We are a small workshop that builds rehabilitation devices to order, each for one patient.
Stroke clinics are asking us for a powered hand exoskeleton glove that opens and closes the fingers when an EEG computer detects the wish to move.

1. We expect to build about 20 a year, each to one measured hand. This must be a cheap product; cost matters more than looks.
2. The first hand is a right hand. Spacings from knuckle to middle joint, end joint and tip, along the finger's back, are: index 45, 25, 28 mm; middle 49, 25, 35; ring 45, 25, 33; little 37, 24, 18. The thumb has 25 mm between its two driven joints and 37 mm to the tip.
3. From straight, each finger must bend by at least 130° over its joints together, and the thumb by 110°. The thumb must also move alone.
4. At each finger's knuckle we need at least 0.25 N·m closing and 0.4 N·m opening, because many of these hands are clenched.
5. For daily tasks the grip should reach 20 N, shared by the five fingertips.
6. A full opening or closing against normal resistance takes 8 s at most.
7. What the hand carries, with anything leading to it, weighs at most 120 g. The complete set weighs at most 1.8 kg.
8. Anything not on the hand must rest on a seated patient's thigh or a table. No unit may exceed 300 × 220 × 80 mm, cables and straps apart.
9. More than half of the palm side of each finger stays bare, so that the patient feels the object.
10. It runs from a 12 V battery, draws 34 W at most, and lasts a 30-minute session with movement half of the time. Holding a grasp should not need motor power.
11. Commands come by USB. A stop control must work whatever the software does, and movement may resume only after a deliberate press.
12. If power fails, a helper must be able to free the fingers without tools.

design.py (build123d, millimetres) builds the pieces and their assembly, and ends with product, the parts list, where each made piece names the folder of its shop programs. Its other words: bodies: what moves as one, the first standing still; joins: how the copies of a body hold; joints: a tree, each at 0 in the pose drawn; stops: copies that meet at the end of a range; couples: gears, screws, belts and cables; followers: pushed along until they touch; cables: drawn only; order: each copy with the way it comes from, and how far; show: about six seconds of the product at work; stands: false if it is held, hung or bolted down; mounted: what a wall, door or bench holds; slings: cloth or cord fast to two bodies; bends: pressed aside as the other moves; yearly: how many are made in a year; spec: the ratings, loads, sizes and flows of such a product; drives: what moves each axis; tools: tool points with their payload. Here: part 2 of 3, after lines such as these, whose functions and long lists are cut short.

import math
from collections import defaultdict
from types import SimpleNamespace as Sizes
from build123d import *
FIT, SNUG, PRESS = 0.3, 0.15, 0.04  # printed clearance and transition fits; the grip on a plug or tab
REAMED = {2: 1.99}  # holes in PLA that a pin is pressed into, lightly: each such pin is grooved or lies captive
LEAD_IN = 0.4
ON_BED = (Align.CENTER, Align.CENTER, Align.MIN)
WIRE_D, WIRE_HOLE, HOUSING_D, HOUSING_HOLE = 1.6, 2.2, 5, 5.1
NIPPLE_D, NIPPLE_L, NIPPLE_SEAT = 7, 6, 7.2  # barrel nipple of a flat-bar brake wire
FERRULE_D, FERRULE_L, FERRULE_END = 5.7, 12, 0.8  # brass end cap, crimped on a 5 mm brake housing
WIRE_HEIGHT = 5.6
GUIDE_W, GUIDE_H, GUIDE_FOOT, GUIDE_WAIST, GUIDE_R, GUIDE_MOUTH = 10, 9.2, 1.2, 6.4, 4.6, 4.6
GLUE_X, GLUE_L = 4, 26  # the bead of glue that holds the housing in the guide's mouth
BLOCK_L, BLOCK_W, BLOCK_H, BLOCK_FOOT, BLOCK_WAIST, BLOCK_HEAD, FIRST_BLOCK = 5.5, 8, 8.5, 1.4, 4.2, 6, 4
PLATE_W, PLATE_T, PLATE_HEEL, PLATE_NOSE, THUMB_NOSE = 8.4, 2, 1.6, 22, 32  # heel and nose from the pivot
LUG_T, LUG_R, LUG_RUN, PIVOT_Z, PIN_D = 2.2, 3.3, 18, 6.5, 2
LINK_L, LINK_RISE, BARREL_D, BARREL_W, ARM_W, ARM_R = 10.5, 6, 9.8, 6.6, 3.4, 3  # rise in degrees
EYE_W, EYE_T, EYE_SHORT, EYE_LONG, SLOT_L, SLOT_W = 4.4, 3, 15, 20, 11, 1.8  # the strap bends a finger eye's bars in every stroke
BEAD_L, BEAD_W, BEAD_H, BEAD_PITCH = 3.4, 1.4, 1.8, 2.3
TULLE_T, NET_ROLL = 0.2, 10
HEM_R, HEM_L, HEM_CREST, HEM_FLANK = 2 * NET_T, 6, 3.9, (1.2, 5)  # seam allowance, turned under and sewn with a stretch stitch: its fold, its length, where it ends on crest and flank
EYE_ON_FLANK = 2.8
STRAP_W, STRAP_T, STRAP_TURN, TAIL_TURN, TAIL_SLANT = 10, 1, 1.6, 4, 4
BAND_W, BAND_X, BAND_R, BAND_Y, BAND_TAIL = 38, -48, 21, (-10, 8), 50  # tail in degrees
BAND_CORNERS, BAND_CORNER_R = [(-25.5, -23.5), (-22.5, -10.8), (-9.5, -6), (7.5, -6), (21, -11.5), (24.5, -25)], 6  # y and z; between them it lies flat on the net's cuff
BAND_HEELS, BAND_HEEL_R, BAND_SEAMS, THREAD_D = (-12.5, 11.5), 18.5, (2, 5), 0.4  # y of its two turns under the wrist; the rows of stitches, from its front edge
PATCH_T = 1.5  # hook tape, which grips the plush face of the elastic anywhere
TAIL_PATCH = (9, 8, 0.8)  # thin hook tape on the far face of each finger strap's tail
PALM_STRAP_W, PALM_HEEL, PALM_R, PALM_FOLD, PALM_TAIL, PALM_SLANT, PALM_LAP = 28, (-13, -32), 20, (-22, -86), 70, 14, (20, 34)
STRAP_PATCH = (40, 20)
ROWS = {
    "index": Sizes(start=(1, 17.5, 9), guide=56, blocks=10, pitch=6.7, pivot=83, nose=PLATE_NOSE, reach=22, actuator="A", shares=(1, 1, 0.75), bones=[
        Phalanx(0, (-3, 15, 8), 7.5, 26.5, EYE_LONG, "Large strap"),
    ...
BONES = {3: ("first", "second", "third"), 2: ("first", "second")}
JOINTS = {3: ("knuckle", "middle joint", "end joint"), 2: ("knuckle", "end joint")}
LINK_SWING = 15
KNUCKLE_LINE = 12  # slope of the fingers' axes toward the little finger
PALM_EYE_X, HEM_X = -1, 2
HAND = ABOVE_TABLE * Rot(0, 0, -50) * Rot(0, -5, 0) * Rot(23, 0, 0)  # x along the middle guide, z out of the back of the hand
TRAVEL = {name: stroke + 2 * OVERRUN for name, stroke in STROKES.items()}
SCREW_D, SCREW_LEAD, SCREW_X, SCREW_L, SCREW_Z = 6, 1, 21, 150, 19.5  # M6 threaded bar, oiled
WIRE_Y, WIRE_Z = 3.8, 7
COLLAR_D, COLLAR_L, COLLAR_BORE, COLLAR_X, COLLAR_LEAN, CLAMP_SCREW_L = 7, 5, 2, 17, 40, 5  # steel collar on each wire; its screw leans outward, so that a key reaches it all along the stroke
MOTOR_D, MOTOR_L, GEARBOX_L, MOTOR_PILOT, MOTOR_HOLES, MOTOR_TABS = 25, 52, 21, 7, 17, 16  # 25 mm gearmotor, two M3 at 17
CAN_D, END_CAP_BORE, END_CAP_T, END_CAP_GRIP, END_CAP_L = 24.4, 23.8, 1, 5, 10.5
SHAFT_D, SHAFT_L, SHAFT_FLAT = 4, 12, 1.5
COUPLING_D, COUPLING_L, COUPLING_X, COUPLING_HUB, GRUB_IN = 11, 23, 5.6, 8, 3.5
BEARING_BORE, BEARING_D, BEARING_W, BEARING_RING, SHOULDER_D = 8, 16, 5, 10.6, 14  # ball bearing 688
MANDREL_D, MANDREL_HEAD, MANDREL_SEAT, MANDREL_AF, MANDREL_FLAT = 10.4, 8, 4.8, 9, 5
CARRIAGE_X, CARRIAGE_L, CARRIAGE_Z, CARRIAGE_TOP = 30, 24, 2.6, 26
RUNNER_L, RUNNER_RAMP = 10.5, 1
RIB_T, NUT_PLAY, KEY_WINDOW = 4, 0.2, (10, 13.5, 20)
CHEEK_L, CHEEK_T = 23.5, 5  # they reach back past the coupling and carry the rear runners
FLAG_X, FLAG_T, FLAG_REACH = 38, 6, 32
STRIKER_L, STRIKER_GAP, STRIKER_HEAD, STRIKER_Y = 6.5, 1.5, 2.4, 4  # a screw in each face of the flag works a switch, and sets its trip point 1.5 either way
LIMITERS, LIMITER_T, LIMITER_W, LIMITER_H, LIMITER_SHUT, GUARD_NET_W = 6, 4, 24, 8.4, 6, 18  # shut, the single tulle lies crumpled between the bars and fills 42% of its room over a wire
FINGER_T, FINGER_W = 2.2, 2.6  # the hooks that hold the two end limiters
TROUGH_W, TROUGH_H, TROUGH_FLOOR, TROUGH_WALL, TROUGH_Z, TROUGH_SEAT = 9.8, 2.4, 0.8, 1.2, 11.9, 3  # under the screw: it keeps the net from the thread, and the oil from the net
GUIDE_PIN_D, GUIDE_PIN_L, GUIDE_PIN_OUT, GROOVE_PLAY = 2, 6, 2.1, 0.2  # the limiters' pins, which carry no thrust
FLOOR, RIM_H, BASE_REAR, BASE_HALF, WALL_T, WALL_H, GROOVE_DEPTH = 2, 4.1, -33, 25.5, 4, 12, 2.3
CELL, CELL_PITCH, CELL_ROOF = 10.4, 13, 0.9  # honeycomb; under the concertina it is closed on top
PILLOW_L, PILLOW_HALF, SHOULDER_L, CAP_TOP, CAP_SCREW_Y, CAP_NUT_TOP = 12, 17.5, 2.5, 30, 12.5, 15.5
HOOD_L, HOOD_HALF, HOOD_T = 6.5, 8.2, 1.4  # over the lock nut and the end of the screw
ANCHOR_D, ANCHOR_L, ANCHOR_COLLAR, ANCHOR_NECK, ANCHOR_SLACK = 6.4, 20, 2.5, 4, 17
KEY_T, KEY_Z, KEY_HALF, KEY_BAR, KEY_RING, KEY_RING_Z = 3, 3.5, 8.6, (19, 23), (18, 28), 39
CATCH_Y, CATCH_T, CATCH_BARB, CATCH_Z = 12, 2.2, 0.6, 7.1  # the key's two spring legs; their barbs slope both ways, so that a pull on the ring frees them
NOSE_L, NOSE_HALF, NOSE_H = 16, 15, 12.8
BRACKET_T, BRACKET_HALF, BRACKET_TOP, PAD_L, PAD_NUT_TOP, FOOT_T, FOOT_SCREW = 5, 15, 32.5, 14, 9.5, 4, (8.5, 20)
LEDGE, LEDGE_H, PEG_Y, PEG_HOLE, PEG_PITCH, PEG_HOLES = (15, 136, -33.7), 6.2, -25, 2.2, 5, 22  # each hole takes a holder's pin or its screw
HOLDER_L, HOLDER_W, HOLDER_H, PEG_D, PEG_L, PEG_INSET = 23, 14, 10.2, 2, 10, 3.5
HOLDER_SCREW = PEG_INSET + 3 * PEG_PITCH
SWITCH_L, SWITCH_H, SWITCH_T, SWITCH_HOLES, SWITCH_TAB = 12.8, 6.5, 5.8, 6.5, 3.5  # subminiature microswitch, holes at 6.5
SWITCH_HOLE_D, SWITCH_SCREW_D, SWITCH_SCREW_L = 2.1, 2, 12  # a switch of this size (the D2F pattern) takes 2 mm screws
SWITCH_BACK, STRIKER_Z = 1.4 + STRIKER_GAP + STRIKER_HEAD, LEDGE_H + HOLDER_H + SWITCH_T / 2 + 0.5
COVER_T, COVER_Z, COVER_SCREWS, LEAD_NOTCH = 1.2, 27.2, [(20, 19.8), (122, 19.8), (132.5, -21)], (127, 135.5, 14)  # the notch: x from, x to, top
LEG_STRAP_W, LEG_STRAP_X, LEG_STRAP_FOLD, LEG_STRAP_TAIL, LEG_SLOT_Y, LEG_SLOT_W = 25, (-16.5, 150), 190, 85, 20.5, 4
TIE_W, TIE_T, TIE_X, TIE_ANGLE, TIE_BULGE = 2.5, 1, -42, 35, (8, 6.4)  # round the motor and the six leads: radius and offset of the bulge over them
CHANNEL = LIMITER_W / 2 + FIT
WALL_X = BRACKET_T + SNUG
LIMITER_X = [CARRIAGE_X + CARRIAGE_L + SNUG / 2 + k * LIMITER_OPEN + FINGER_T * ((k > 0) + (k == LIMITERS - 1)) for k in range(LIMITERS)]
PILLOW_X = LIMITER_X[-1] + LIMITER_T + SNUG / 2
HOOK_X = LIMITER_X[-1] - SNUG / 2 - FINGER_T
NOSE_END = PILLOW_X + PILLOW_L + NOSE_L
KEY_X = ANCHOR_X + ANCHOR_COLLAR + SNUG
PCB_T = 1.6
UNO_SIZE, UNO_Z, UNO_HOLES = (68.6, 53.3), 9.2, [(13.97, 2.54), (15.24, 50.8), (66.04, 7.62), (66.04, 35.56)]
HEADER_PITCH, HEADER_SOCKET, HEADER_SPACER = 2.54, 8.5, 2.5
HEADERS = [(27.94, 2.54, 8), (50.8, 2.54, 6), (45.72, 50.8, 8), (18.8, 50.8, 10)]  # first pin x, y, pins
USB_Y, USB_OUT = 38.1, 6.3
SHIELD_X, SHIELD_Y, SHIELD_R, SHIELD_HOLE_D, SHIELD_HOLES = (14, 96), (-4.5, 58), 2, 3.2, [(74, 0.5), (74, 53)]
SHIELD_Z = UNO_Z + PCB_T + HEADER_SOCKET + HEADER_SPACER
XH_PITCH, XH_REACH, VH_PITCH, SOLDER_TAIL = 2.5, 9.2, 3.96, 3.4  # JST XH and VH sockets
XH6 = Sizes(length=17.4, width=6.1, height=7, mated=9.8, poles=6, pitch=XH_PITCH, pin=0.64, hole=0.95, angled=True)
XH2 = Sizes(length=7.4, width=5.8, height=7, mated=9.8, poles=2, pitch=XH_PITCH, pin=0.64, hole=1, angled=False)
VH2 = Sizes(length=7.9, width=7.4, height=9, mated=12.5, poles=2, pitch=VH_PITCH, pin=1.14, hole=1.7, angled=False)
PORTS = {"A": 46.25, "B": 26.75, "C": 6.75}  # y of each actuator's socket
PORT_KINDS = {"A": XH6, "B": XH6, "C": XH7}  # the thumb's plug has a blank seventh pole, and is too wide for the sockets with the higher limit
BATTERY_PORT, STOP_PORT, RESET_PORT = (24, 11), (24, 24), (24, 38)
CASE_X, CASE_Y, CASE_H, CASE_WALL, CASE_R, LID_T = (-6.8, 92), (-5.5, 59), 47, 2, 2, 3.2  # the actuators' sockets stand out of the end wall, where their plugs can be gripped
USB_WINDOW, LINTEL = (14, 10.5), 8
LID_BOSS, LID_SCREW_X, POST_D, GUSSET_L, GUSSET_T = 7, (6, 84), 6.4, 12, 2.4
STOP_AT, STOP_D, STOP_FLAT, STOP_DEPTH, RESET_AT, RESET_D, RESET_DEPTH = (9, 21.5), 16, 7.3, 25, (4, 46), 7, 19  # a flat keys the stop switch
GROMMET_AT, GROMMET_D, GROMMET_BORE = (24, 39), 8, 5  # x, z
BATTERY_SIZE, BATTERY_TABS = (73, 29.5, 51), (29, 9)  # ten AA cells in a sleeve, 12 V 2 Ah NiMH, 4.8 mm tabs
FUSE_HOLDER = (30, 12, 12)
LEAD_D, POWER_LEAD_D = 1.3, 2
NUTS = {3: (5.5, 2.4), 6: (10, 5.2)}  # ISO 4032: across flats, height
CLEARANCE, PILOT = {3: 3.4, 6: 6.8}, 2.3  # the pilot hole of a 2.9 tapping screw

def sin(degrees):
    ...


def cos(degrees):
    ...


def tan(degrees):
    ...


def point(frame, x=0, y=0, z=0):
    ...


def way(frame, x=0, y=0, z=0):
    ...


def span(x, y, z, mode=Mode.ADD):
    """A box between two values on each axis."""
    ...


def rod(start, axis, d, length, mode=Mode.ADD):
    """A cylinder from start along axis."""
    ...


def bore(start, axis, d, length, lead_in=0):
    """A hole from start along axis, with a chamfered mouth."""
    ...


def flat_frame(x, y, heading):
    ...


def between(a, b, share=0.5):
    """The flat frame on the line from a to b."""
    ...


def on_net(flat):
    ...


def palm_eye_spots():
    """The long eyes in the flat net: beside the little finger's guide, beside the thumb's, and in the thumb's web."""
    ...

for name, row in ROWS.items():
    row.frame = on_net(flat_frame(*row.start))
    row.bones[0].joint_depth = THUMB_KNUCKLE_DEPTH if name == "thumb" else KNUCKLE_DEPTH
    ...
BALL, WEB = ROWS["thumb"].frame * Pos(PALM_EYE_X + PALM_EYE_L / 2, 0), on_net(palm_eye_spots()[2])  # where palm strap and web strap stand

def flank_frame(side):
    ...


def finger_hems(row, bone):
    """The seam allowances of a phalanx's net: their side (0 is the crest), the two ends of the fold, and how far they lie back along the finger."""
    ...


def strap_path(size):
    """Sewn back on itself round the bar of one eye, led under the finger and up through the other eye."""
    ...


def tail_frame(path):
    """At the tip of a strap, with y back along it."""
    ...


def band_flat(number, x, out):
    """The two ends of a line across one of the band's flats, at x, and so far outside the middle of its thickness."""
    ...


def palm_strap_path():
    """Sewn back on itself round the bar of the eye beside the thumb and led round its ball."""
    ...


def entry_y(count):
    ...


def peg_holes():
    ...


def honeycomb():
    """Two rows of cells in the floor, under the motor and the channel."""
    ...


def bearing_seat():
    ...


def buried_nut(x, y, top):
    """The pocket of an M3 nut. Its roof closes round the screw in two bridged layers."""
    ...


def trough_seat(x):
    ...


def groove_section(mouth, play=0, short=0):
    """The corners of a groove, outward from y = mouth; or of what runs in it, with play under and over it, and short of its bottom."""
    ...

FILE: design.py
def make_base(entries=2):
    outside, pillow_end = CHANNEL + WALL_T, PILLOW_X + PILLOW_L
    with BuildPart() as base:
        with BuildSketch():
            with Locations(((BASE_REAR + pillow_end) / 2, 0)):
                RectangleRounded(pillow_end - BASE_REAR, 2 * BASE_HALF, 4)
        extrude(amount=RIM_H)
        span((BASE_REAR, pillow_end), (-LEG_SLOT_Y - LEG_SLOT_W / 2, LEG_SLOT_Y + LEG_SLOT_W / 2), (FLOOR, RIM_H), Mode.SUBTRACT)
        # side walls; the greased grooves for runners and guide pins are open toward the motor, and their layers run along the travel
        with BuildSketch(Plane.YZ.offset(WALL_X)):
            Polygon((CHANNEL, 0), (outside, 0), (outside, WALL_H), (CHANNEL, WALL_H), *groove_section(CHANNEL), align=None)
            mirror(about=Plane.YZ)
        extrude(amount=PILLOW_X - WALL_X)
        # ledge with the row of holes for the switch holders
        with BuildSketch():
            with Locations((sum(LEDGE[:2]) / 2, (LEDGE[2] - outside + 1) / 2)):
                RectangleRounded(LEDGE[1] - LEDGE[0], -LEDGE[2] - outside + 1, 3)
        extrude(amount=LEDGE_H)
        # posts for the cover, two of them on a sill
        span((PAD_L, COVER_SCREWS[1][0]), (outside, BASE_HALF), (0, RIM_H))
        for x, y in COVER_SCREWS:
            rod((x, y, 0), (0, 0, 1), POST_D, COVER_Z)
            span((x - GUSSET_T, x + GUSSET_T), (math.copysign(outside, y), y), (0, WALL_H))
            bore((x, y, COVER_Z), (0, 0, -1), PILOT, 10, FIT)
        # pillow block for the bearing, and the nose that takes the housings
        span((PILLOW_X, pillow_end), (-PILLOW_HALF, PILLOW_HALF), (0, SCREW_Z))
        span((pillow_end, NOSE_END), (-NOSE_HALF, NOSE_HALF), (0, NOSE_H))
        bearing_seat()
        trough_seat((PILLOW_X, PILLOW_X + TROUGH_SEAT))
        for side in (-1, 1):
            span((0, PAD_L), (side * (BRACKET_HALF + SNUG), side * BASE_HALF), (0, WALL_H))
            bore((FOOT_SCREW[0], side * FOOT_SCREW[1], WALL_H), (0, 0, -1), CLEARANCE[3], 8)
            buried_nut(FOOT_SCREW[0], side * FOOT_SCREW[1], PAD_NUT_TOP)
            bore((PILLOW_X + PILLOW_L / 2, side * CAP_SCREW_Y, SCREW_Z), (0, 0, -1), CLEARANCE[3], 11)
            buried_nut(PILLOW_X + PILLOW_L / 2, side * CAP_SCREW_Y, CAP_NUT_TOP)
        for y in entry_y(entries):
            bore((NOSE_END, y, WIRE_Z), (-1, 0, 0), ANCHOR_D + FIT, NOSE_END - PILLOW_X, FIT)
        if entries > 1:  # a low ridge parts the two anchors, under one bridged roof
            span((PILLOW_X, NOSE_END), (-WIRE_Y - ANCHOR_D / 3, WIRE_Y + ANCHOR_D / 3), (WIRE_Z - ANCHOR_D / 3, WIRE_Z + (ANCHOR_D + FIT) / 2), Mode.SUBTRACT)
        # the key's slot, with a window for each barb
        slot = (KEY_X - SNUG, KEY_X + KEY_T + SNUG)
        span(slot, (-CATCH_Y - SNUG, CATCH_Y + SNUG), (KEY_Z, NOSE_H), Mode.SUBTRACT)
        span(slot, (-NOSE_HALF, NOSE_HALF), (KEY_Z, CATCH_Z), Mode.SUBTRACT)
        with Locations(*[(*spot, LEDGE_H) for spot in peg_holes()]):
            CounterSinkHole(PEG_HOLE / 2, PEG_HOLE / 2 + FIT, LEDGE_H, 90)
        for closed in (False, True):
            with BuildSketch():
                with Locations(*[cell for cell in honeycomb() if (cell[0] > CARRIAGE_X + CARRIAGE_L - CELL / 2) == closed]):
                    RegularPolygon(CELL / 2, 6, major_radius=False, rotation=30)
            extrude(amount=FLOOR - CELL_ROOF * closed, mode=Mode.SUBTRACT)
        with BuildSketch():
            with Locations(*[(x, side * LEG_SLOT_Y) for x in LEG_STRAP_X for side in (-1, 1)]):
                RectangleRounded(LEG_STRAP_W + 1.5, LEG_SLOT_W, 0.7)
        extrude(amount=FLOOR, mode=Mode.SUBTRACT)
    return base.part


def make_motor_bracket():
    with BuildPart() as bracket:
        with BuildSketch(Plane.YZ) as plate:
            with Locations((0, (FLOOR + FIT + BRACKET_TOP) / 2)):
                Rectangle(2 * BRACKET_HALF, BRACKET_TOP - FLOOR - FIT)
            fillet(plate.vertices().group_by(Axis.Y)[-1], 7)
            chamfer(plate.vertices().group_by(Axis.Y)[0], 1)
        extrude(amount=BRACKET_T)
        for side in (-1, 1):
            span((0, PAD_L), (side * (BRACKET_HALF - 2.5), side * BASE_HALF), (WALL_H, WALL_H + FOOT_T))
            with BuildSketch(Plane.XZ.offset(-side * (BRACKET_HALF - 1.25))):
                Polygon((0, WALL_H + FOOT_T), (PAD_L, WALL_H + FOOT_T), (BRACKET_T, SCREW_Z + 5), (0, SCREW_Z + 5), align=None)
            extrude(amount=1.25, both=True)
            bore((FOOT_SCREW[0], side * FOOT_SCREW[1], WALL_H), (0, 0, 1), CLEARANCE[3], FOOT_T)
            bore((BRACKET_T, side * MOTOR_HOLES / 2, SCREW_Z), (-1, 0, 0), CLEARANCE[3], BRACKET_T, 1.66)  # countersunk for ISO 10642
        bore((0, 0, SCREW_Z), (1, 0, 0), MOTOR_PILOT + FIT, BRACKET_T, LEAD_IN)
        trough_seat((BRACKET_T - TROUGH_SEAT - FIT, BRACKET_T))
    return bracket.part


def make_bearing_cap():
    end, inside = PILLOW_X + PILLOW_L, HOOD_HALF - HOOD_T
    with BuildPart() as cap:
        span((PILLOW_X, end), (-PILLOW_HALF, PILLOW_HALF), (SCREW_Z, CAP_TOP))
        chamfer(cap.edges().filter_by(Axis.Z), 1)
        bearing_seat()
        span((end, end + HOOD_L), (-HOOD_HALF, HOOD_HALF), (SCREW_Z, CAP_TOP))
        span((end + FIT, end + HOOD_L), (-HOOD_HALF, HOOD_HALF), (NOSE_H + FIT, SCREW_Z))
        span((end, end + HOOD_L - HOOD_T), (-inside, inside), (NOSE_H, SCREW_Z + SHOULDER_D / 2 + FIT), Mode.SUBTRACT)
        span((HOOK_X, PILLOW_X), (-LIMITER_W / 2, LIMITER_W / 2), (COVER_Z, CAP_TOP))
        for side in (-1, 1):
            across = (side * (LIMITER_W / 2 - FINGER_W), side * LIMITER_W / 2)
            span((HOOK_X, PILLOW_X), across, (WIRE_Z + LIMITER_H / 2 + SNUG, CAP_TOP))
            span((HOOK_X, HOOK_X + FINGER_T), across, (WIRE_Z + GUIDE_PIN_D, CAP_TOP))
            bore((PILLOW_X + PILLOW_L / 2, side * CAP_SCREW_Y, CAP_TOP), (0, 0, -1), CLEARANCE[3], CAP_TOP - SCREW_Z)
    return cap.part


def collar_frame(side):
    """A wire's collar in the carriage; its screw stands along z."""
    return Pos(COLLAR_X, side * WIRE_Y, WIRE_Z) * Rot(-side * COLLAR_LEAN, 0, 0)


def make_carriage():
    half, hook, slot, flag = LIMITER_W / 2, CARRIAGE_L + LIMITER_T + SNUG, (NUTS[6][0] + FIT) / 2, FLAG_X - CARRIAGE_X
    with BuildPart() as carriage:
        span((-CHEEK_L, CARRIAGE_L), (-half, half), (CARRIAGE_Z, CARRIAGE_TOP))
        chamfer(carriage.edges().filter_by(Axis.X).group_by(Axis.Z)[0], 1)
        span((-CHEEK_L, 0), (CHEEK_T - half, half - CHEEK_T), (CARRIAGE_Z, CARRIAGE_TOP), Mode.SUBTRACT)
        span((0, CARRIAGE_L), (-slot, slot), (TROUGH_Z - FIT, CARRIAGE_TOP), Mode.SUBTRACT)  # open at the top: the nuts go in on their screw
        span((flag, flag + FLAG_T), (-FLAG_REACH, -half), (WALL_H + 1, CARRIAGE_TOP))
        for side in (-1, 1):
            span(((CARRIAGE_L - RIB_T) / 2, (CARRIAGE_L + RIB_T) / 2), (side * CLEARANCE[6] / 2, side * slot), (TROUGH_Z + TROUGH_H + FIT, CARRIAGE_TOP))
            bore((flag + (side > 0) * FLAG_T, PEG_Y + side * STRIKER_Y, STRIKER_Z), (-side, 0, 0), PILOT, FLAG_T, FIT)
            across = (side * (half - FINGER_W), side * half)
            span((CARRIAGE_L, hook + FINGER_T), across, (WIRE_Z + LIMITER_H / 2 + SNUG, CARRIAGE_TOP))
            span((hook, hook + FINGER_T), across, (WIRE_Z + GUIDE_PIN_D, CARRIAGE_TOP))
            bore((CARRIAGE_L, side * WIRE_Y, WIRE_Z), (-1, 0, 0), WIRE_HOLE, CARRIAGE_L, LEAD_IN)
            collar, pocket = collar_frame(side), (COLLAR_X - (COLLAR_L + SNUG) / 2, COLLAR_X + (COLLAR_L + SNUG) / 2)
            bore((pocket[0], side * WIRE_Y, WIRE_Z), (1, 0, 0), COLLAR_D + FIT, COLLAR_L + SNUG)
            span(pocket, (0, side * (WIRE_Y + (COLLAR_D + FIT) / 2)), (CARRIAGE_Z, WIRE_Z), Mode.SUBTRACT)
            span(pocket, (0, side * WIRE_Y), (WIRE_Z, WIRE_Z + COLLAR_D / 3), Mode.SUBTRACT)
            bore(collar.position, way(collar, z=1), CLEARANCE[3], COLLAR_D)
            for start in (-CHEEK_L, CARRIAGE_L - RUNNER_L):  # runners; a ramp at each end rides up on the grease
                stations = ((0, FIT), (RUNNER_RAMP, 0), (RUNNER_L - RUNNER_RAMP, 0), (RUNNER_L, FIT))
                loft([Face(Wire.make_polygon([(start + x, side * y, z) for y, z in groove_section(half, GROOVE_PLAY + ease, FIT + ease)])) for x, ease in stations], ruled=True)
        with BuildSketch(Plane.YZ.offset(COLLAR_X)):  # the way for a key to each collar's screw
            sill, inner, outer = KEY_WINDOW
            Polygon((0, sill), (half, sill), (half, outer), (slot + 1.4, inner), (0, inner), align=None)
            mirror(about=Plane.YZ)
        extrude(amount=CLEARANCE[3] / 2, both=True, mode=Mode.SUBTRACT)
    return carriage.part


def make_trough():
    ends = (BRACKET_T - TROUGH_SEAT, PILLOW_X + TROUGH_SEAT)
    with BuildPart() as trough:
        span(ends, (-TROUGH_W / 2, TROUGH_W / 2), (TROUGH_Z, TROUGH_Z + TROUGH_H))
        chamfer(trough.edges().filter_by(Axis.Z), LEAD_IN)
        span(ends, (TROUGH_WALL - TROUGH_W / 2, TROUGH_W / 2 - TROUGH_WALL), (TROUGH_Z + TROUGH_FLOOR, TROUGH_Z + TROUGH_H), Mode.SUBTRACT)
    return trough.part


def make_cover():
    """Over screw, coupling, carriage and switches, from the motor bracket to the bearing cap; it stands on one wall and on the ledge."""
    rear, front, wall, top = BRACKET_T + FIT, HOOK_X - FIT, CHANNEL + WALL_T, COVER_Z + COVER_T
    step_x = LEDGE[1] + FIT + COVER_T
    with BuildPart() as cover:
        with BuildSketch(Plane.XY.offset(LEDGE_H)):
            Polygon((rear, wall), (rear, LEDGE[2]), (step_x, LEDGE[2]), (step_x, -wall), (front, -wall), (front, wall), align=None)
        extrude(amount=top - LEDGE_H)
        span((rear, front), (COVER_T - wall, wall - COVER_T), (LEDGE_H, COVER_Z), Mode.SUBTRACT)
        span((rear + COVER_T, step_x - COVER_T), (LEDGE[2] + COVER_T, 0), (LEDGE_H, COVER_Z), Mode.SUBTRACT)
        span((rear, front), (-wall - FIT, wall), (LEDGE_H, WALL_H), Mode.SUBTRACT)
        span((rear, PAD_L + FIT), (-BASE_HALF - FIT, wall), (LEDGE_H, WALL_H + FOOT_T + FIT), Mode.SUBTRACT)  # clears the bracket's feet
        span((rear, rear + COVER_T), (LEDGE[2] + COVER_T, 0), (LEDGE_H, STRIKER_Z + 2), Mode.SUBTRACT)  # the rear switch's leads
        span(LEAD_NOTCH[:2], (LEDGE[2], LEDGE[2] + COVER_T), (LEDGE_H, LEAD_NOTCH[2]), Mode.SUBTRACT)  # the front switch's leads
        for x, y in COVER_SCREWS:
            with BuildSketch(Plane.XY.offset(COVER_Z)):
                SlotCenterPoint((x, y - math.copysign(POST_D / 2, y)), (x, y), POST_D + 2)
            extrude(amount=COVER_T)
            bore((x, y, COVER_Z), (0, 0, 1), CLEARANCE[3], COVER_T)
    return cover.part


def make_anchor():
    with BuildPart() as anchor:
        rod((0, 0, 0), (0, 0, 1), ANCHOR_D, ANCHOR_L)
        chamfer(anchor.edges().sort_by(Axis.Z)[0], LEAD_IN)
        with BuildSketch(Plane.XY.offset(ANCHOR_COLLAR)):
            Circle(ANCHOR_D)
            Circle(ANCHOR_NECK / 2, mode=Mode.SUBTRACT)
        extrude(amount=KEY_T + FIT, mode=Mode.SUBTRACT)
        bore((0, 0, 0), (0, 0, 1), WIRE_HOLE, ANCHOR_L)
        bore((0, 0, ANCHOR_L), (0, 0, -1), HOUSING_HOLE, FERRULE_L)
    return anchor.part


def make_release_key():
    notch, barb, leg = (ANCHOR_NECK + FIT) / 2, CATCH_Y + SNUG + CATCH_BARB, CATCH_Y - CATCH_T
    with BuildPart() as key:
        with BuildSketch(Plane.YZ):
            Polygon((0, KEY_Z), (WIRE_Y - notch - LEAD_IN, KEY_Z), (WIRE_Y - notch, KEY_Z + LEAD_IN), (WIRE_Y - notch, WIRE_Z), (WIRE_Y + notch, WIRE_Z),
                    (WIRE_Y + notch, KEY_Z + LEAD_IN), (WIRE_Y + notch + LEAD_IN, KEY_Z), (KEY_HALF, KEY_Z), (KEY_HALF, KEY_BAR[0]), (leg, KEY_BAR[0]),
                    (leg, KEY_Z + FIT), (CATCH_Y - FIT, KEY_Z + FIT), (barb, CATCH_Z - CATCH_BARB - 0.5), (barb, CATCH_Z - CATCH_BARB - 0.1), (CATCH_Y, CATCH_Z),
                    (CATCH_Y, KEY_BAR[1]), (KEY_HALF, KEY_BAR[1] + 3), (KEY_HALF, KEY_RING_Z), (0, KEY_RING_Z), align=None)
            with Locations((WIRE_Y, WIRE_Z)):
                Circle(notch, mode=Mode.SUBTRACT)
            mirror(about=Plane.YZ)
            with Locations((0, KEY_RING_Z)):
                Circle(KEY_RING[1] / 2)
                Circle(KEY_RING[0] / 2, mode=Mode.SUBTRACT)
        extrude(amount=KEY_T)
    return key.part


def make_collar():
    with BuildPart() as collar:
        rod((-COLLAR_L / 2, 0, 0), (1, 0, 0), COLLAR_D, COLLAR_L)
        chamfer(collar.edges().filter_by(GeomType.CIRCLE), 0.3)
        bore((-COLLAR_L / 2, 0, 0), (1, 0, 0), COLLAR_BORE, COLLAR_L)
        bore((0, 0, 0), (0, 0, 1), 3, COLLAR_D)
    return collar.part


def make_end_cap():
    """Over the motor's tabs, with a hole for each lead."""
    with BuildPart() as cap:
        rod((0, 0, 0), (-1, 0, 0), END_CAP_BORE + 2 * END_CAP_T, END_CAP_L)
        fillet(cap.edges().sort_by(Axis.X)[0], END_CAP_T)
        bore((0, 0, 0), (-1, 0, 0), END_CAP_BORE, END_CAP_L - END_CAP_T, FIT)
        for side in (-1, 1):
            bore((-END_CAP_L, side * MOTOR_TABS / 2, 0), (1, 0, 0), POWER_LEAD_D, END_CAP_T)
    return cap.part


def make_limiter():
    with BuildPart() as limiter:
        Box(LIMITER_T, LIMITER_W, LIMITER_H)
        for side in (-1, 1):
            bore((LIMITER_T / 2, side * WIRE_Y, 0), (-1, 0, 0), WIRE_HOLE, LIMITER_T, LEAD_IN)
            bore((0, side * LIMITER_W / 2, 0), (0, -side, 0), REAMED[GUIDE_PIN_D], GUIDE_PIN_L - GUIDE_PIN_OUT, FIT)
    return limiter.part


def make_guard_net():
    with BuildPart() as net:
        Box(LIMITER_X[-1] + LIMITER_T - LIMITER_X[0], GUARD_NET_W, TULLE_T, align=(Align.MIN, Align.CENTER, Align.MIN))
    return net.part


def make_switch_holder():
    """Its face at x = 0 is the carriage's last stop, behind the switch."""
    with BuildPart() as holder:
        Box(HOLDER_L, HOLDER_W, HOLDER_H, align=(Align.MIN, Align.CENTER, Align.MIN))
        chamfer(holder.edges().filter_by(Axis.Z), 1)
        bore((PEG_INSET, 0, 0), (0, 0, 1), REAMED[PEG_D], PEG_L / 2, FIT)
        bore((HOLDER_SCREW, 0, HOLDER_H), (0, 0, -1), 3.2, HOLDER_H, FIT)
        for side in (-1, 1):
            bore((SWITCH_BACK + SWITCH_H - 1.5, side * SWITCH_HOLES / 2, HOLDER_H), (0, 0, -1), 1.7, 8)
    return holder.part


def make_mandrel():
    """Runs on the lead screw; a nut locks it there and clamps the bearing's inner ring against its head."""
    with BuildPart() as mandrel:
        rod((0, 0, 0), (0, 0, -1), MANDREL_D, MANDREL_HEAD)
        rod((0, 0, 0), (0, 0, 1), BEARING_BORE, MANDREL_SEAT)
        rims = mandrel.edges().filter_by(GeomType.CIRCLE).sort_by(Axis.Z)
        chamfer([rims[0], rims[-1]], LEAD_IN)
        for side in (-1, 1):
            span((-MANDREL_D, MANDREL_D), (side * MANDREL_AF / 2, side * MANDREL_D), (-MANDREL_HEAD, MANDREL_FLAT - MANDREL_HEAD), Mode.SUBTRACT)
        bore((0, 0, MANDREL_SEAT), (0, 0, -1), SCREW_D, MANDREL_SEAT + MANDREL_HEAD)
    return mandrel.part

def make_gearmotor():
    with BuildPart() as motor:
        rod((0, 0, 0), (-1, 0, 0), MOTOR_D, GEARBOX_L)
        rod((-GEARBOX_L, 0, 0), (-1, 0, 0), CAN_D, MOTOR_L - GEARBOX_L)
        fillet(motor.edges().sort_by(Axis.X)[0], 1)
        rod((0, 0, 0), (1, 0, 0), MOTOR_PILOT, 2.5)
        rod((-MOTOR_L, 0, 0), (-1, 0, 0), 6.5, 2)
        bore((2.5, 0, 0), (-1, 0, 0), SHAFT_D + 0.05, 10.5)
        for side in (-1, 1):
            bore((0, side * MOTOR_HOLES / 2, 0), (-1, 0, 0), 3, 6)
            span((-MOTOR_L - 4, -MOTOR_L), (side * MOTOR_TABS / 2 - 0.25, side * MOTOR_TABS / 2 + 0.25), (-1, 1))
    return motor.part


def make_motor_shaft():
    with BuildPart() as shaft:
        rod((-8, 0, 0), (1, 0, 0), SHAFT_D, SHAFT_L + 8)
        span((4, SHAFT_L), (-SHAFT_D, SHAFT_D), (SHAFT_FLAT, SHAFT_D), Mode.SUBTRACT)
    return shaft.part


def make_coupling():
    middle, ear = COUPLING_L / 2, 2.4
    with BuildPart() as coupling:
        rod((0, 0, 0), (1, 0, 0), COUPLING_D, COUPLING_L)
        for y in (-1, 1):
            for z in (-1, 1):
                span((COUPLING_HUB + 0.5, COUPLING_L - COUPLING_HUB - 0.5), (y * ear, y * COUPLING_D), (z * ear, z * COUPLING_D), Mode.SUBTRACT)
            span((middle + 2, COUPLING_L - COUPLING_HUB - 0.5), (-ear, ear), (y * ear, y * COUPLING_D), Mode.SUBTRACT)
            span((COUPLING_HUB + 0.5, middle - 2), (y * ear, y * COUPLING_D), (-ear, ear), Mode.SUBTRACT)
        bore((0, 0, 0), (1, 0, 0), SHAFT_D, COUPLING_HUB, FIT)
        bore((COUPLING_L, 0, 0), (-1, 0, 0), SCREW_D + 0.05, COUPLING_X + COUPLING_L - SCREW_X, FIT)
        for x in (GRUB_IN, COUPLING_L - GRUB_IN):
            bore((x, 0, 0), (0, 0, 1), 3, COUPLING_D)
    return coupling.part


def make_ring(inside, outside, width):
    """One ring of the sealed ball bearing."""
    with BuildPart() as ring:
        with BuildSketch():
            Circle(outside / 2)
            Circle(inside / 2, mode=Mode.SUBTRACT)
        extrude(amount=width)
    return ring.part


def make_cable_tie(radius, bulge, offset):
    """Drawn tight round a circle about z, and round a second one that lies off it along x."""
    lean = math.degrees(math.asin((radius - bulge) / offset))
    with BuildPart() as tie:
        with BuildSketch():
            for grow, mode in ((TIE_T, Mode.ADD), (0, Mode.SUBTRACT)):
                ends = [(x + (r + grow) * sin(lean), (r + grow) * cos(lean)) for x, r in ((0, radius), (offset, bulge))]
                Polygon(*[(x, -y) for x, y in ends], *ends[::-1], align=None, mode=mode)
                for x, r in ((0, radius), (offset, bulge)):
                    with Locations((x, 0)):
                        Circle(r + grow, mode=mode)
        extrude(amount=TIE_W / 2, both=True)
        span((offset + bulge + 0.2, offset + bulge + 3.6), (-2.2, 2.2), (-2.2, 2.2))
    return tie.part


def make_microswitch():
    with BuildPart() as switch:
        Box(SWITCH_H, SWITCH_L, SWITCH_T, align=(Align.MIN, Align.CENTER, Align.MIN))
        span((-0.8, 0), (-SWITCH_L / 2, -SWITCH_L / 2 + 1), (1, SWITCH_T - 1))
        for k in (-1, 0, 1):
            span((SWITCH_H, SWITCH_H + SWITCH_TAB), (5 * k - 0.2, 5 * k + 0.2), (SWITCH_T / 2 - 0.5, SWITCH_T / 2 + 0.5))
        for side in (-1, 1):
            bore((SWITCH_H - 1.5, side * SWITCH_HOLES / 2, 0), (0, 0, 1), SWITCH_HOLE_D, SWITCH_T)
    return switch.part


def make_switch_lever():
    with BuildPart() as lever:
        span((-0.3, 0), (0, 11.5), (1, SWITCH_T - 1))
    return lever.part


# ---------------------------------------------------------------- controller and battery

def header_pins(x, y, count):
    return [(x + k * HEADER_PITCH, y) for k in range(count)]


def lid_screws():
    return [(x, y) for x in LID_SCREW_X for y in (CASE_Y[0] - LID_BOSS / 2, CASE_Y[1] + LID_BOSS / 2)]


def case_outline(grow, bosses=False):
    with BuildSketch(mode=Mode.PRIVATE) as outline:
        with Locations((sum(CASE_X) / 2, sum(CASE_Y) / 2)):
            RectangleRounded(CASE_X[1] - CASE_X[0] + 2 * grow, CASE_Y[1] - CASE_Y[0] + 2 * grow, CASE_R + grow)
        if bosses:
            with Locations(*lid_screws()):
                Circle(LID_BOSS / 2 + 0.5)
    return outline.sketch


def window(x, y, z, width, height):
    """An opening for a plug; its shoulders slope, so that the printer bridges only a short lintel."""
    half = [(width / 2, 0), (width / 2, height), (LINTEL / 2, height + (width - LINTEL) / 2 * tan(40))]
    with BuildSketch(Plane.YZ, mode=Mode.PRIVATE) as outline:
        Polygon(*half, *[(-u, v) for u, v in reversed(half)], align=None)
    extrude(Pos(x, y, z) * outline.sketch, CASE_WALL, dir=(1, 0, 0), mode=Mode.SUBTRACT)


def make_case():
    with BuildPart() as case:
        extrude(case_outline(CASE_WALL, bosses=True), CASE_H)
        extrude(Pos(0, 0, CASE_WALL) * case_outline(0), CASE_H, mode=Mode.SUBTRACT)
        with BuildSketch(*[Plane.XZ.offset(-y) for _, y in SHIELD_HOLES]):  # gussets take the push of the plugs
            x = SHIELD_HOLES[0][0]
            Polygon((x, CASE_WALL), (x + GUSSET_L, CASE_WALL), (x + POST_D / 2 - 0.5, SHIELD_Z - 1), (x, SHIELD_Z - 1), align=None)
        extrude(amount=GUSSET_T / 2, both=True)
        for spots, top in ((UNO_HOLES, UNO_Z), (SHIELD_HOLES, SHIELD_Z)):
            for x, y in spots:
                rod((x, y, CASE_WALL), (0, 0, 1), POST_D, top - CASE_WALL)
                bore((x, y, top), (0, 0, -1), PILOT, min(top - 0.6, 9), FIT)
        for x, y in lid_screws():
            bore((x, y, CASE_H), (0, 0, -1), PILOT, 9, FIT)
        window(CASE_X[0] - CASE_WALL, USB_Y, UNO_Z + PCB_T - 0.5, *USB_WINDOW)
        span((CASE_X[1] - CASE_R, CASE_X[1] + CASE_WALL), (SHIELD_Y[0] - FIT, SHIELD_Y[1] + FIT), (SHIELD_Z - FIT, CASE_H), Mode.SUBTRACT)  # the driver board's end
        bore((GROMMET_AT[0], CASE_Y[0], GROMMET_AT[1]), (0, -1, 0), GROMMET_D, CASE_WALL)
        with BuildSketch(Plane.XZ.offset(-CASE_Y[1]), Plane.XZ.offset(-CASE_Y[0] + CASE_WALL)):  # vents
            with Locations((54, 33)), GridLocations(6, 1, 7, 1):
                SlotOverall(14, 2.4, rotation=90)
        extrude(amount=-CASE_WALL, mode=Mode.SUBTRACT)
    return case.part


def make_lid():
    with BuildPart() as lid:
        extrude(case_outline(CASE_WALL, bosses=True), LID_T)
        extrude(case_outline(-FIT), -2)
        extrude(case_outline(-FIT - 1.4), -2, mode=Mode.SUBTRACT)
        for spot, d in ((STOP_AT, STOP_D + FIT), (RESET_AT, RESET_D + FIT), *[(spot, CLEARANCE[3]) for spot in lid_screws()]):
            bore((*spot, 0), (0, 0, 1), d, LID_T)
        span((STOP_AT[0] + STOP_FLAT + SNUG, STOP_AT[0] + STOP_D), (STOP_AT[1] - STOP_D / 2, STOP_AT[1] + STOP_D / 2), (0, LID_T))
        span((CASE_X[1] - FIT, CASE_X[1] + CASE_WALL - FIT), (SHIELD_Y[0] + 1, SHIELD_Y[1] - 1), (SHIELD_Z + PCB_T + XH6.width + FIT - CASE_H, 0))  # shuts the end wall above the sockets
    return lid.part


def make_controller():
    with BuildPart() as board:
        Box(*UNO_SIZE, PCB_T, align=Align.MIN)
        for x, y in UNO_HOLES:
            bore((x, y, 0), (0, 0, 1), 3.2, PCB_T)
        span((-USB_OUT, 9.9), (USB_Y - 6, USB_Y + 6), (PCB_T, PCB_T + 11))
        span((-USB_OUT, 2), (USB_Y - 4.2, USB_Y + 4.2), (PCB_T + 1.6, PCB_T + 9.4), Mode.SUBTRACT)
        span((-1.8, 10.8), (3.3, 12.2), (PCB_T, PCB_T + 11))
        span((28.5, 62.5), (11.5, 21.5), (PCB_T, PCB_T + 7))
        for x, y, count in HEADERS:
            span((x - HEADER_PITCH / 2, x + (count - 0.5) * HEADER_PITCH), (y - 1.25, y + 1.25), (PCB_T, PCB_T + HEADER_SOCKET))
            with Locations(*[(*pin, PCB_T + 2) for pin in header_pins(x, y, count)]):
                Box(0.64, 0.64, HEADER_SOCKET, align=ON_BED, mode=Mode.SUBTRACT)
    return board.part


def make_pin_header(count):
    with BuildPart() as header:
        span((-HEADER_PITCH / 2, (count - 0.5) * HEADER_PITCH), (-1.25, 1.25), (-HEADER_SPACER, 0))
        with Locations(*[(*pin, -HEADER_SPACER - 6) for pin in header_pins(0, 0, count)]):
            Box(0.64, 0.64, 11.5, align=ON_BED)
    return header.part


def make_driver_board():
    with BuildPart() as board:
        with BuildSketch():
            with Locations((sum(SHIELD_X) / 2, sum(SHIELD_Y) / 2)):
                RectangleRounded(SHIELD_X[1] - SHIELD_X[0], SHIELD_Y[1] - SHIELD_Y[0], SHIELD_R)
            with Locations(*SHIELD_HOLES):
                Circle(SHIELD_HOLE_D / 2, mode=Mode.SUBTRACT)
            with Locations(*[pin for header in HEADERS for pin in header_pins(*header)]):
                Circle(0.5, mode=Mode.SUBTRACT)
            with Locations(*[(SHIELD_X[1] - XH_REACH, y + k) for name, y in PORTS.items() for k in poles(PORT_KINDS[name])]):
                Circle(XH6.hole / 2, mode=Mode.SUBTRACT)
            for (x, y), kind in ((BATTERY_PORT, VH2), (STOP_PORT, VH2), (RESET_PORT, XH2)):
                with Locations(*[(x + k, y) for k in poles(kind)]):
                    Circle(kind.hole / 2, mode=Mode.SUBTRACT)
        extrude(amount=PCB_T)
    return board.part


def poles(kind):
    return [(k - (kind.poles - 1) / 2) * kind.pitch for k in range(kind.poles)]


def key_ribs(kind):
    """A plug's ribs stand at its end poles, so it enters no socket with more poles either."""
    return poles(kind)[::kind.poles - 1] if kind.poles > 2 else [0]


def make_socket(kind):
    """A keyed, shrouded header, open toward +z, with its solder tails."""
    length, width, height, half = kind.length, kind.width, kind.height, kind.pin / 2
    tail = XH_REACH - height + half if kind.angled else SOLDER_TAIL
    with BuildPart() as socket:
        Box(length, width, height, align=ON_BED)
        span((0.8 - length / 2, length / 2 - 0.8), (0.8 - width / 2, width / 2 - 0.8), (1.5, height), Mode.SUBTRACT)
        for x in key_ribs(kind):
            span((x - 0.8, x + 0.8), (0, width), (1.5, height), Mode.SUBTRACT)
        for x in poles(kind):
            span((x - half, x + half), (-half, half), (-tail, 0))
            if kind.angled:
                span((x - half, x + half), (-width / 2 - SOLDER_TAIL, 0), (-tail, kind.pin - tail))
    return socket.part


def make_plug(kind):
    length, width = kind.length + PRESS, kind.width + PRESS
    with BuildPart() as plug:
        span((0.8 - length / 2, length / 2 - 0.8), (0.8 - width / 2, width / 2 - 0.8), (1.5, kind.mated))
        for x in key_ribs(kind):
            span((x - 0.7, x + 0.7), (0, width / 2), (2, kind.mated))
        span((0.05 - kind.length / 2, kind.length / 2 - 0.05), (0.8 - width / 2, width / 2 - 0.8), (kind.mated - 0.8, kind.mated))  # the flange that it is gripped by
    return plug.part


def make_stop_switch():
    with BuildPart() as switch:
        rod((0, 0, 0), (0, 0, 1), 19, 3)
        rod((0, 0, 3), (0, 0, 1), 12, 7)
        rod((0, 0, 10), (0, 0, 1), 24, 8)
        fillet(switch.edges().sort_by(Axis.Z)[-1], 4)
        rod((0, 0, 0), (0, 0, -1), STOP_D, 10)
        span((STOP_FLAT, STOP_D), (-STOP_D, STOP_D), (-10, 0), Mode.SUBTRACT)
        rod((0, 0, -10), (0, 0, -1), STOP_D - 2, STOP_DEPTH - 15)
        for side in (-1, 1):
            span((-1.4, 1.4), (side * 3 - 0.25, side * 3 + 0.25), (-STOP_DEPTH, 5 - STOP_DEPTH))
    return switch.part


def make_reset_button():
    with BuildPart() as button:
        rod((0, 0, 0), (0, 0, 1), 10, 2)
        rod((0, 0, 2), (0, 0, 1), 6, 4)
        rod((0, 0, 0), (0, 0, -1), RESET_D, 8)
        rod((0, 0, -8), (0, 0, -1), RESET_D - 1, RESET_DEPTH - 12)
        for side in (-1, 1):
            span((-0.8, 0.8), (side * 1.8 - 0.2, side * 1.8 + 0.2), (-RESET_DEPTH, 4 - RESET_DEPTH))
    return button.part


def make_panel_nut(d, flats):
    with BuildPart() as nut:
        with BuildSketch():
            RegularPolygon(flats / 2, 6, major_radius=False, rotation=30)
            Circle(d / 2, mode=Mode.SUBTRACT)
        extrude(amount=-2.5)
    return nut.part


def make_grommet():
    with BuildPart() as grommet:
        rod((0, 0, 0), (0, 0, 1), GROMMET_D, CASE_WALL)
        rod((0, 0, 0), (0, 0, -1), GROMMET_D + 2, 1.5)
        rod((0, 0, CASE_WALL), (0, 0, 1), GROMMET_D + 2, 1.5)
        bore((0, 0, -1.5), (0, 0, 1), GROMMET_BORE, CASE_WALL + 3)
    return grommet.part


def make_battery():
    length, width, height = BATTERY_SIZE
    with BuildPart() as battery:
        with BuildSketch():
            RectangleRounded(length, width, 7)
        extrude(amount=height)
        for side in (-1, 1):
            x = side * BATTERY_TABS[0]
            span((x - 2.4, x + 2.4), (BATTERY_TABS[1] - 4, BATTERY_TABS[1] - 3.2), (height, height + 4))
            span((x - 2.4, x + 2.4), (BATTERY_TABS[1] - 4, BATTERY_TABS[1] + 4), (height + 3.2, height + 4))
    return battery.part


def make_fuse_holder():
    length, width, height = FUSE_HOLDER
    with BuildPart() as holder:
        Box(length - 12, width, height, align=ON_BED)
        span((-length / 2 + 6.5, length / 2 - 6.5), (0.5 - width / 2, width / 2 - 0.5), (height, height + 9))  # the cap over the fuse
        fillet(holder.edges().filter_by(Axis.Z), 2)
        rod((-length / 2, 0, height / 2), (1, 0, 0), 5, length)
    return holder.part


def make_receptacle():
    with BuildPart() as receptacle:
        span((-3.5, 3.5), (-6.5, 1.5), (-1.6, 1.6))
        rod((0, 1.5, 0), (0, 1, 0), 3.2, 8)
        span((-2.4, 2.4), (-6.5, 0), (PRESS / 2 - 0.4, 0.4 - PRESS / 2), Mode.SUBTRACT)
    return receptacle.part


# ---------------------------------------------------------------- standard parts

def make_screw(kind, d, length):
    head, height, key = {("cap", 3): (5.5, 3, 2.5), ("sunk", 3): (6.72, 0, 2), ("set", 3): (0, 0, 1.5),
                         ("pan", 2): (3.8, 1.6, 0), ("pan", 2.9): (5.5, 2.4, 0)}[kind, d]
    with BuildPart() as screw:
        rod((0, 0, 0), (0, 0, -1), d, length)
        chamfer(screw.edges().sort_by(Axis.Z)[0], *((0.8 * d, 0.4 * d) if kind == "pan" else (0.12 * d,)))
        if kind == "sunk":
            with Locations((0, 0, (d - head) / 2)):
                Cone(d / 2, head / 2, (head - d) / 2, align=ON_BED)
        elif height:
            rod((0, 0, 0), (0, 0, 1), head, height)
            fillet(screw.edges().sort_by(Axis.Z)[-1], 0.9 if kind == "pan" else 0.25)
        with BuildSketch(Plane.XY.offset(height)):
            if key:
                RegularPolygon(key / 2, 6, major_radius=False)
            else:
                Rectangle(0.9 * d, 0.5)
                Rectangle(0.5, 0.9 * d)
        extrude(amount=-0.45 * d, mode=Mode.SUBTRACT)
    return screw.part


def make_nut(d):
    flats, height = NUTS[d]
    with BuildPart() as nut:
        Cylinder(flats / 2 / cos(30) + 0.05, height, align=ON_BED)
        chamfer(nut.edges().filter_by(GeomType.CIRCLE), 0.075 * flats)
        with BuildSketch():
            RegularPolygon(flats / 2, 6, major_radius=False)
            Circle(d / 2, mode=Mode.SUBTRACT)
        extrude(amount=height, mode=Mode.INTERSECT)
    return nut.part


def make_pin(d, length, toward=1):
    with BuildPart() as pin:
        rod((0, 0, 0), (0, 0, toward), d, length)
        chamfer(pin.edges().filter_by(GeomType.CIRCLE), d / 10)
    return pin.part


def make_rivet():
    with BuildPart() as rivet:
        with BuildSketch(Plane.XZ):
            with BuildLine():
                Polyline((1.75, 0), (PIN_D / 2, 0), (PIN_D / 2, -PLATE_W), (1.75, -PLATE_W))
                TangentArc((0, -PLATE_W - 1.2), (1.75, -PLATE_W), tangent=(1, 0))
                Line((0, -PLATE_W - 1.2), (0, 1.2))
                TangentArc((0, 1.2), (1.75, 0), tangent=(1, 0))
            make_face()
        revolve(axis=Axis.Z)
    return rivet.part


# ---------------------------------------------------------------- where every copy stands, what holds it and how it moves

PLACES, BODIES = defaultdict(list), defaultdict(list, frame=[])
JOINS, AXES, COUPLES, STOPS, BENDS, SLINGS, DRIVES, TOOLS, CABLES, ORDER, MOUNTED, FOLLOWERS = ([] for _ in range(12))
ALONG = {"+x": Rot(0, 90, 0), "-x": Rot(0, -90, 0), "+y": Rot(-90, 0, 0), "-y": Rot(90, 0, 0)}  # turns a piece's z that way
SIDEWAYS = {1: ALONG["+y"], -1: ALONG["-y"]}


def put(piece, at, body="frame", on=None, by=None):
    PLACES[piece].append(at)
    copy = f"{piece}-{len(PLACES[piece])}"
    BODIES[body].append(copy)
    if on:
        JOINS.append([copy, on, by])
    return copy


def step(copies, frame, direction, travel, **more):
    return {"put": [copies] if isinstance(copies, str) else list(copies), "from": way(frame, *direction), "travel": travel, **more}


def via(body, frame, spot, direction=(1, 0, 0)):
    return [body, point(frame, *spot), way(frame, *direction)]


def block_row(row):
    return [FIRST_BLOCK + k * row.pitch for k in range(row.blocks)]


def flank_beads(row, bone, side):
    """Before and behind the eye, clear of the seams."""
    folds = [(a.X, b.X) for flank, a, b, _ in finger_hems(row, bone) if flank == side]
    return bead_row(max(folds[0]) - BEAD_W / 2, bone.eye) + [x for fold in folds[1:] for x in bead_row(bone.eye + bone.eye_l, min(fold) + BEAD_W / 2)]


def bead_row(start, end):
    """Places for beads between two lengths along a flank."""
    count = int((end - start - 0.6) / BEAD_PITCH)
    return [(start + end) / 2 + (k - (count - 1) / 2) * BEAD_PITCH for k in range(count)]


def hem_beads():
    """Beads in the flat net: from guide to guide at the wrist, and in the webs between the fingers."""
    spots = []
    for low, high in zip(("little", "ring", "middle", "index"), ("ring", "middle", "index", "thumb")):
        ends = lambda far, x, y: [point(flat_frame(*ROWS[n].start), x + far * ROWS[n].guide, side * y) for n, side in ((low, 1), (high, -1))]
        for a, b in [ends(0, HEM_X + (high == "thumb"), GUIDE_W / 2 + 0.3 + (high == "thumb"))] + [ends(1, -BEAD_L - HEM_R, GUIDE_W / 2 + 0.6)] * (high != "thumb"):
            spots += [between(a, b, s / (b - a).length) for s in bead_row(0, (b - a).length)]
    return spots


def place_finger(name, row):
    """One row on its finger. Returns its steps of sewing and of fitting, its straps and the way of its wire."""
    title, drive, stroke = name.capitalize(), f"actuator {row.actuator}", TRAVEL[row.actuator]
    blocks = block_row(row)
    axis = way(HAND * row.bones[0].frame, y=1) if name == "thumb" else way(HAND * Rot(KNUCKLE_LINE, 0, 0), y=1)
    parent, net_before, sewing, steps, straps, wire = "frame", back_net, [], [], [], []

    def hinge(joint, on, moves, at, axis, turn, **more):
        AXES.append({"name": joint, "type": "hinge", "on": on, "moves": moves, "at": at, "axis": axis, "range": sorted((0, turn)), **more})
        COUPLES.append({"follows": joint, "drive": drive, "ratio": turn / stroke, "cable": True})

    for bone, ordinal, joint in zip(row.bones, BONES[len(row.bones)], JOINTS[len(row.bones)]):
        body, frame, centre = f"{name} {ordinal} phalanx", HAND * bone.frame, point(HAND, *bone.centre)
        phalanx = put(f"{title} {ordinal} phalanx", frame, body)
        wearer.append(phalanx)
        net = put(f"{title} {ordinal} net", frame, body, net_before, "sew")
        printed = []
        own = [x for x in blocks if bone.start <= x < bone.end]
        spreading = min(2, len(own) - 1)
        for k, x in enumerate(own):
            carrier = f"{name} block {blocks.index(x) + 1}" if k < spreading else body
            printed.append(put("Block", frame * Pos(x, 0), carrier, net if carrier == body else None, "glue"))
            wire.append(via(carrier, frame, (x, 0, WIRE_HEIGHT)))
            if carrier != body:
                hinge(f"{carrier} spread", parent, carrier, centre, axis, round(bone.curl * (k + 1) / (spreading + 1)), slack=True)
                BENDS.append([net, printed[-1]])
        hinge(f"{name} {joint}", parent, body, centre, axis, bone.curl, flexes=net)  # the pivot is the wearer's joint, and the net stretches over it
        eyes, last = [], bone is row.bones[-1]
        for side in (-1, 1):
            flank = frame * flank_frame(side) * Pos(0, side * EYE_ON_FLANK)
            eyes.append(put("Long finger eye" if bone.eye_l == EYE_LONG else "Finger eye", flank * Pos(bone.strap_x, 0), body, net, "glue"))
            printed += [put("Bead", flank * Pos(x, 0), body, net, "glue") for x in flank_beads(row, bone, side)]
        straps.append(put(bone.strap, frame * Pos(bone.strap_x, 0), body))
        JOINS.append([straps[-1], eyes[0], "sew"])
        tail = frame * Pos(bone.strap_x, 0) * tail_frame(strap_path(bone.strap))
        tail_patches.append(step(put("Finger fastener", tail * Pos(0, TAIL_PATCH[1] / 2 + TAIL_SLANT, STRAP_T / 2), body, straps[-1], "sew"), tail, (0, -1, 0), 15))
        if last:
            plate = put("Thumb plate" if name == "thumb" else "Fingertip plate", frame * Pos(row.pivot, 0), body, net, "glue")
            printed.append(plate)
        sewing.append(step(net, frame, (1, 0, 0), 30))
        steps.append(step(printed + eyes, frame, (0, 0, 1), 25))
        parent, net_before = body, net
    pivot = frame * Pos(row.pivot, 0, PIVOT_Z)
    link = pivot * Rot(0, LINK_RISE, 0)
    halves = [put("Link half", link * SIDEWAYS[side], f"{name} link") for side in (-1, 1)]
    nipple = put("Wire nipple", link * Pos(-LINK_L, 0) * ALONG["+y"], f"{name} link")
    JOINS.extend([[*halves, "glue"], *[[half, nipple, "glue"] for half in halves]])
    pin = put("Link pin", pivot * Pos(0, -PLATE_W / 2) * ALONG["-y"], body)
    hinge(f"{name} link", body, f"{name} link", pivot.position, way(pivot, y=1), -LINK_SWING)
    steps += [{"group": f"{name} link", "steps": [{"put": [nipple]}, step(halves[0], link, (0, -1, 0), 10), step(halves[1], link, (0, 1, 0), 10)]},
              step(f"@{name} link", frame, (0, 0, 1), 20), step(pin, frame, (0, -1, 0), 10)]
    TOOLS.append({"on": plate, "at": point(frame, row.pivot + row.reach - 8, 0, -bone.depth), "payload_kg": 0.4})  # 20 N shared by five fingertips
    return sewing, steps, straps, wire + [via(f"{name} link", link, (-LINK_L - NIPPLE_D / 2, 0, 0)), via(body, link, (-LINK_L + 1, 0, -0.5))]


wearer, tail_patches = [put("Hand", HAND)], []
back_net = put("Back net", HAND)
guides = {name: put(f"{name.capitalize()} guide", HAND * row.frame, on=back_net, by="glue") for name, row in ROWS.items()}
trim = [put(piece, HAND * on_net(spot), on=back_net, by="glue") for piece, spot in zip(("Palm eye", "Palm eye", "Web eye"), palm_eye_spots())]
trim += [put("Bead", HAND * on_net(spot), on=back_net, by="glue") for spot in hem_beads()]
net_steps, glove_steps, finger_straps, finger_wires = [{"put": [back_net]}], [step([*guides.values(), *trim], HAND, (0, 0, 1), 30)], [], {}
for name, row in ROWS.items():
    ferrule = put("Ferrule", HAND * row.frame * Pos(row.guide - 0.5, 0, WIRE_HEIGHT) * ALONG["-x"], on=guides[name], by="glue")
    glue = put("Housing glue", HAND * row.frame * Pos(GLUE_X, 0), on=guides[name], by="glue")
    sewing, steps, straps, finger_wires[name] = place_finger(name, row)
    net_steps += sewing
    glove_steps += [step(ferrule, HAND * row.frame, (-1, 0, 0), row.guide + 5), {"put": [glue], "in_place": "poured"}, *steps]
    finger_straps += straps
wrist = HAND * Pos(BAND_X + BAND_W / 2, 0)
band = put("Wrist band", wrist, on=back_net, by="sew")
band_patch = put("Band fastener", wrist * Pos(0, sum(BAND_Y) / 2, -2 * BAND_R - STRAP_T - PATCH_T), on=band, by="sew")
palm_strap = put("Palm strap", HAND * BALL, on=trim[1], by="sew")
palm_tail = HAND * BALL * tail_frame(palm_strap_path()) * Rot(0, 180, 0) * Rot(0, 0, 90)  # z out of the face that lies away from the skin
palm_patch = put("Strap fastener", palm_tail * Pos(PALM_SLANT + STRAP_PATCH[0] / 2, 0, STRAP_T / 2), on=palm_strap, by="sew")
web_strap = put("Web strap", HAND * WEB, on=trim[2], by="sew")
JOINS.append([web_strap, palm_strap, "sew"])
# The glove is finished on the bench: the whole net is sewn while it is bare, then the printed pieces are bonded on, then the straps are sewn on.
ORDER += [{"put": wearer}, {"group": "glove", "steps": net_steps + glove_steps}, step("@glove", HAND, (0.3, 0, 1), 60), {"put": [*finger_straps, palm_strap], "in_place": "threaded"},
          {"put": [web_strap], "in_place": "threaded"}, *tail_patches, {"put": [band], "in_place": "wound"}, step(band_patch, HAND, (-1, 0, 0), 90), step(palm_patch, HAND * BALL, (1, 0, 0), 30)]
for behind_edge in BAND_SEAMS:  # the stitches through band and cuff
    flats = [band_flat(k, BAND_X + BAND_W - behind_edge, (STRAP_T + THREAD_D) / 2) for k in range(len(BAND_CORNERS) - 1)]
    CABLES.append({"d": THREAD_D, "finish": "dark grey fabric", "through": [via("frame", HAND, end, b - a) for a, b in flats for end in (a, b)]})
MOUNTED.append(band)  # the wearer's arm carries it

# The housings cross the wrist band side by side: y, z at its middle (the thumb's at its rear edge) and behind it
OVER_WRIST = {"little": ((-33, -7), (-33, -5)), "ring": ((-21, 2), (-26, 3)), "middle": ((-3, 5), (-16, 8)), "index": ((11, 4), (-9, 7)), "thumb": ((28, -1), (2, 6))}
# They loop past the elbow: points and directions from the wrist. Worn, they bend through 180 degrees on their way to the leg
HOUSING_LOOPS = {
    "little": [((-108, 215, -16), (-0.1, 1, 0.15)), ((-88, 318, 10), (0.7, 1, 0.45)), ((5, 370, 34), (1, 0.1, -0.3)), ((62, 350, -120), (0, -0.4, -1))],
    "ring": [((-116, 225, -11), (-0.1, 1, 0.2)), ((-71, 350, 42), (1, 0.9, 0.65)), ((40, 380, 62), (1, 0, -0.3)), ((126, 355, -110), (0, -0.4, -1))],
    "middle": [((-118, 235, -6), (-0.1, 1, 0.2)), ((-73, 348, 48), (1, 0.9, 0.7)), ((45, 380, 76), (1, 0, -0.3)), ((134, 355, -105), (0, -0.4, -1))],
    "index": [((-112, 235, -3), (-0.1, 1, 0.2)), ((-68, 356, 43), (1, 0.9, 0.65)), ((20, 388, 59), (1, 0, -0.3)), ((70, 357, -115), (0, -0.4, -1))],
    "thumb": [((-104, 232, -9), (-0.1, 1, 0.15)), ((-84, 326, 12), (0.7, 1, 0.45)), ((60, 385, 38), (1, 0, -0.3)), ((180, 355, -115), (0, -0.4, -1))],
}
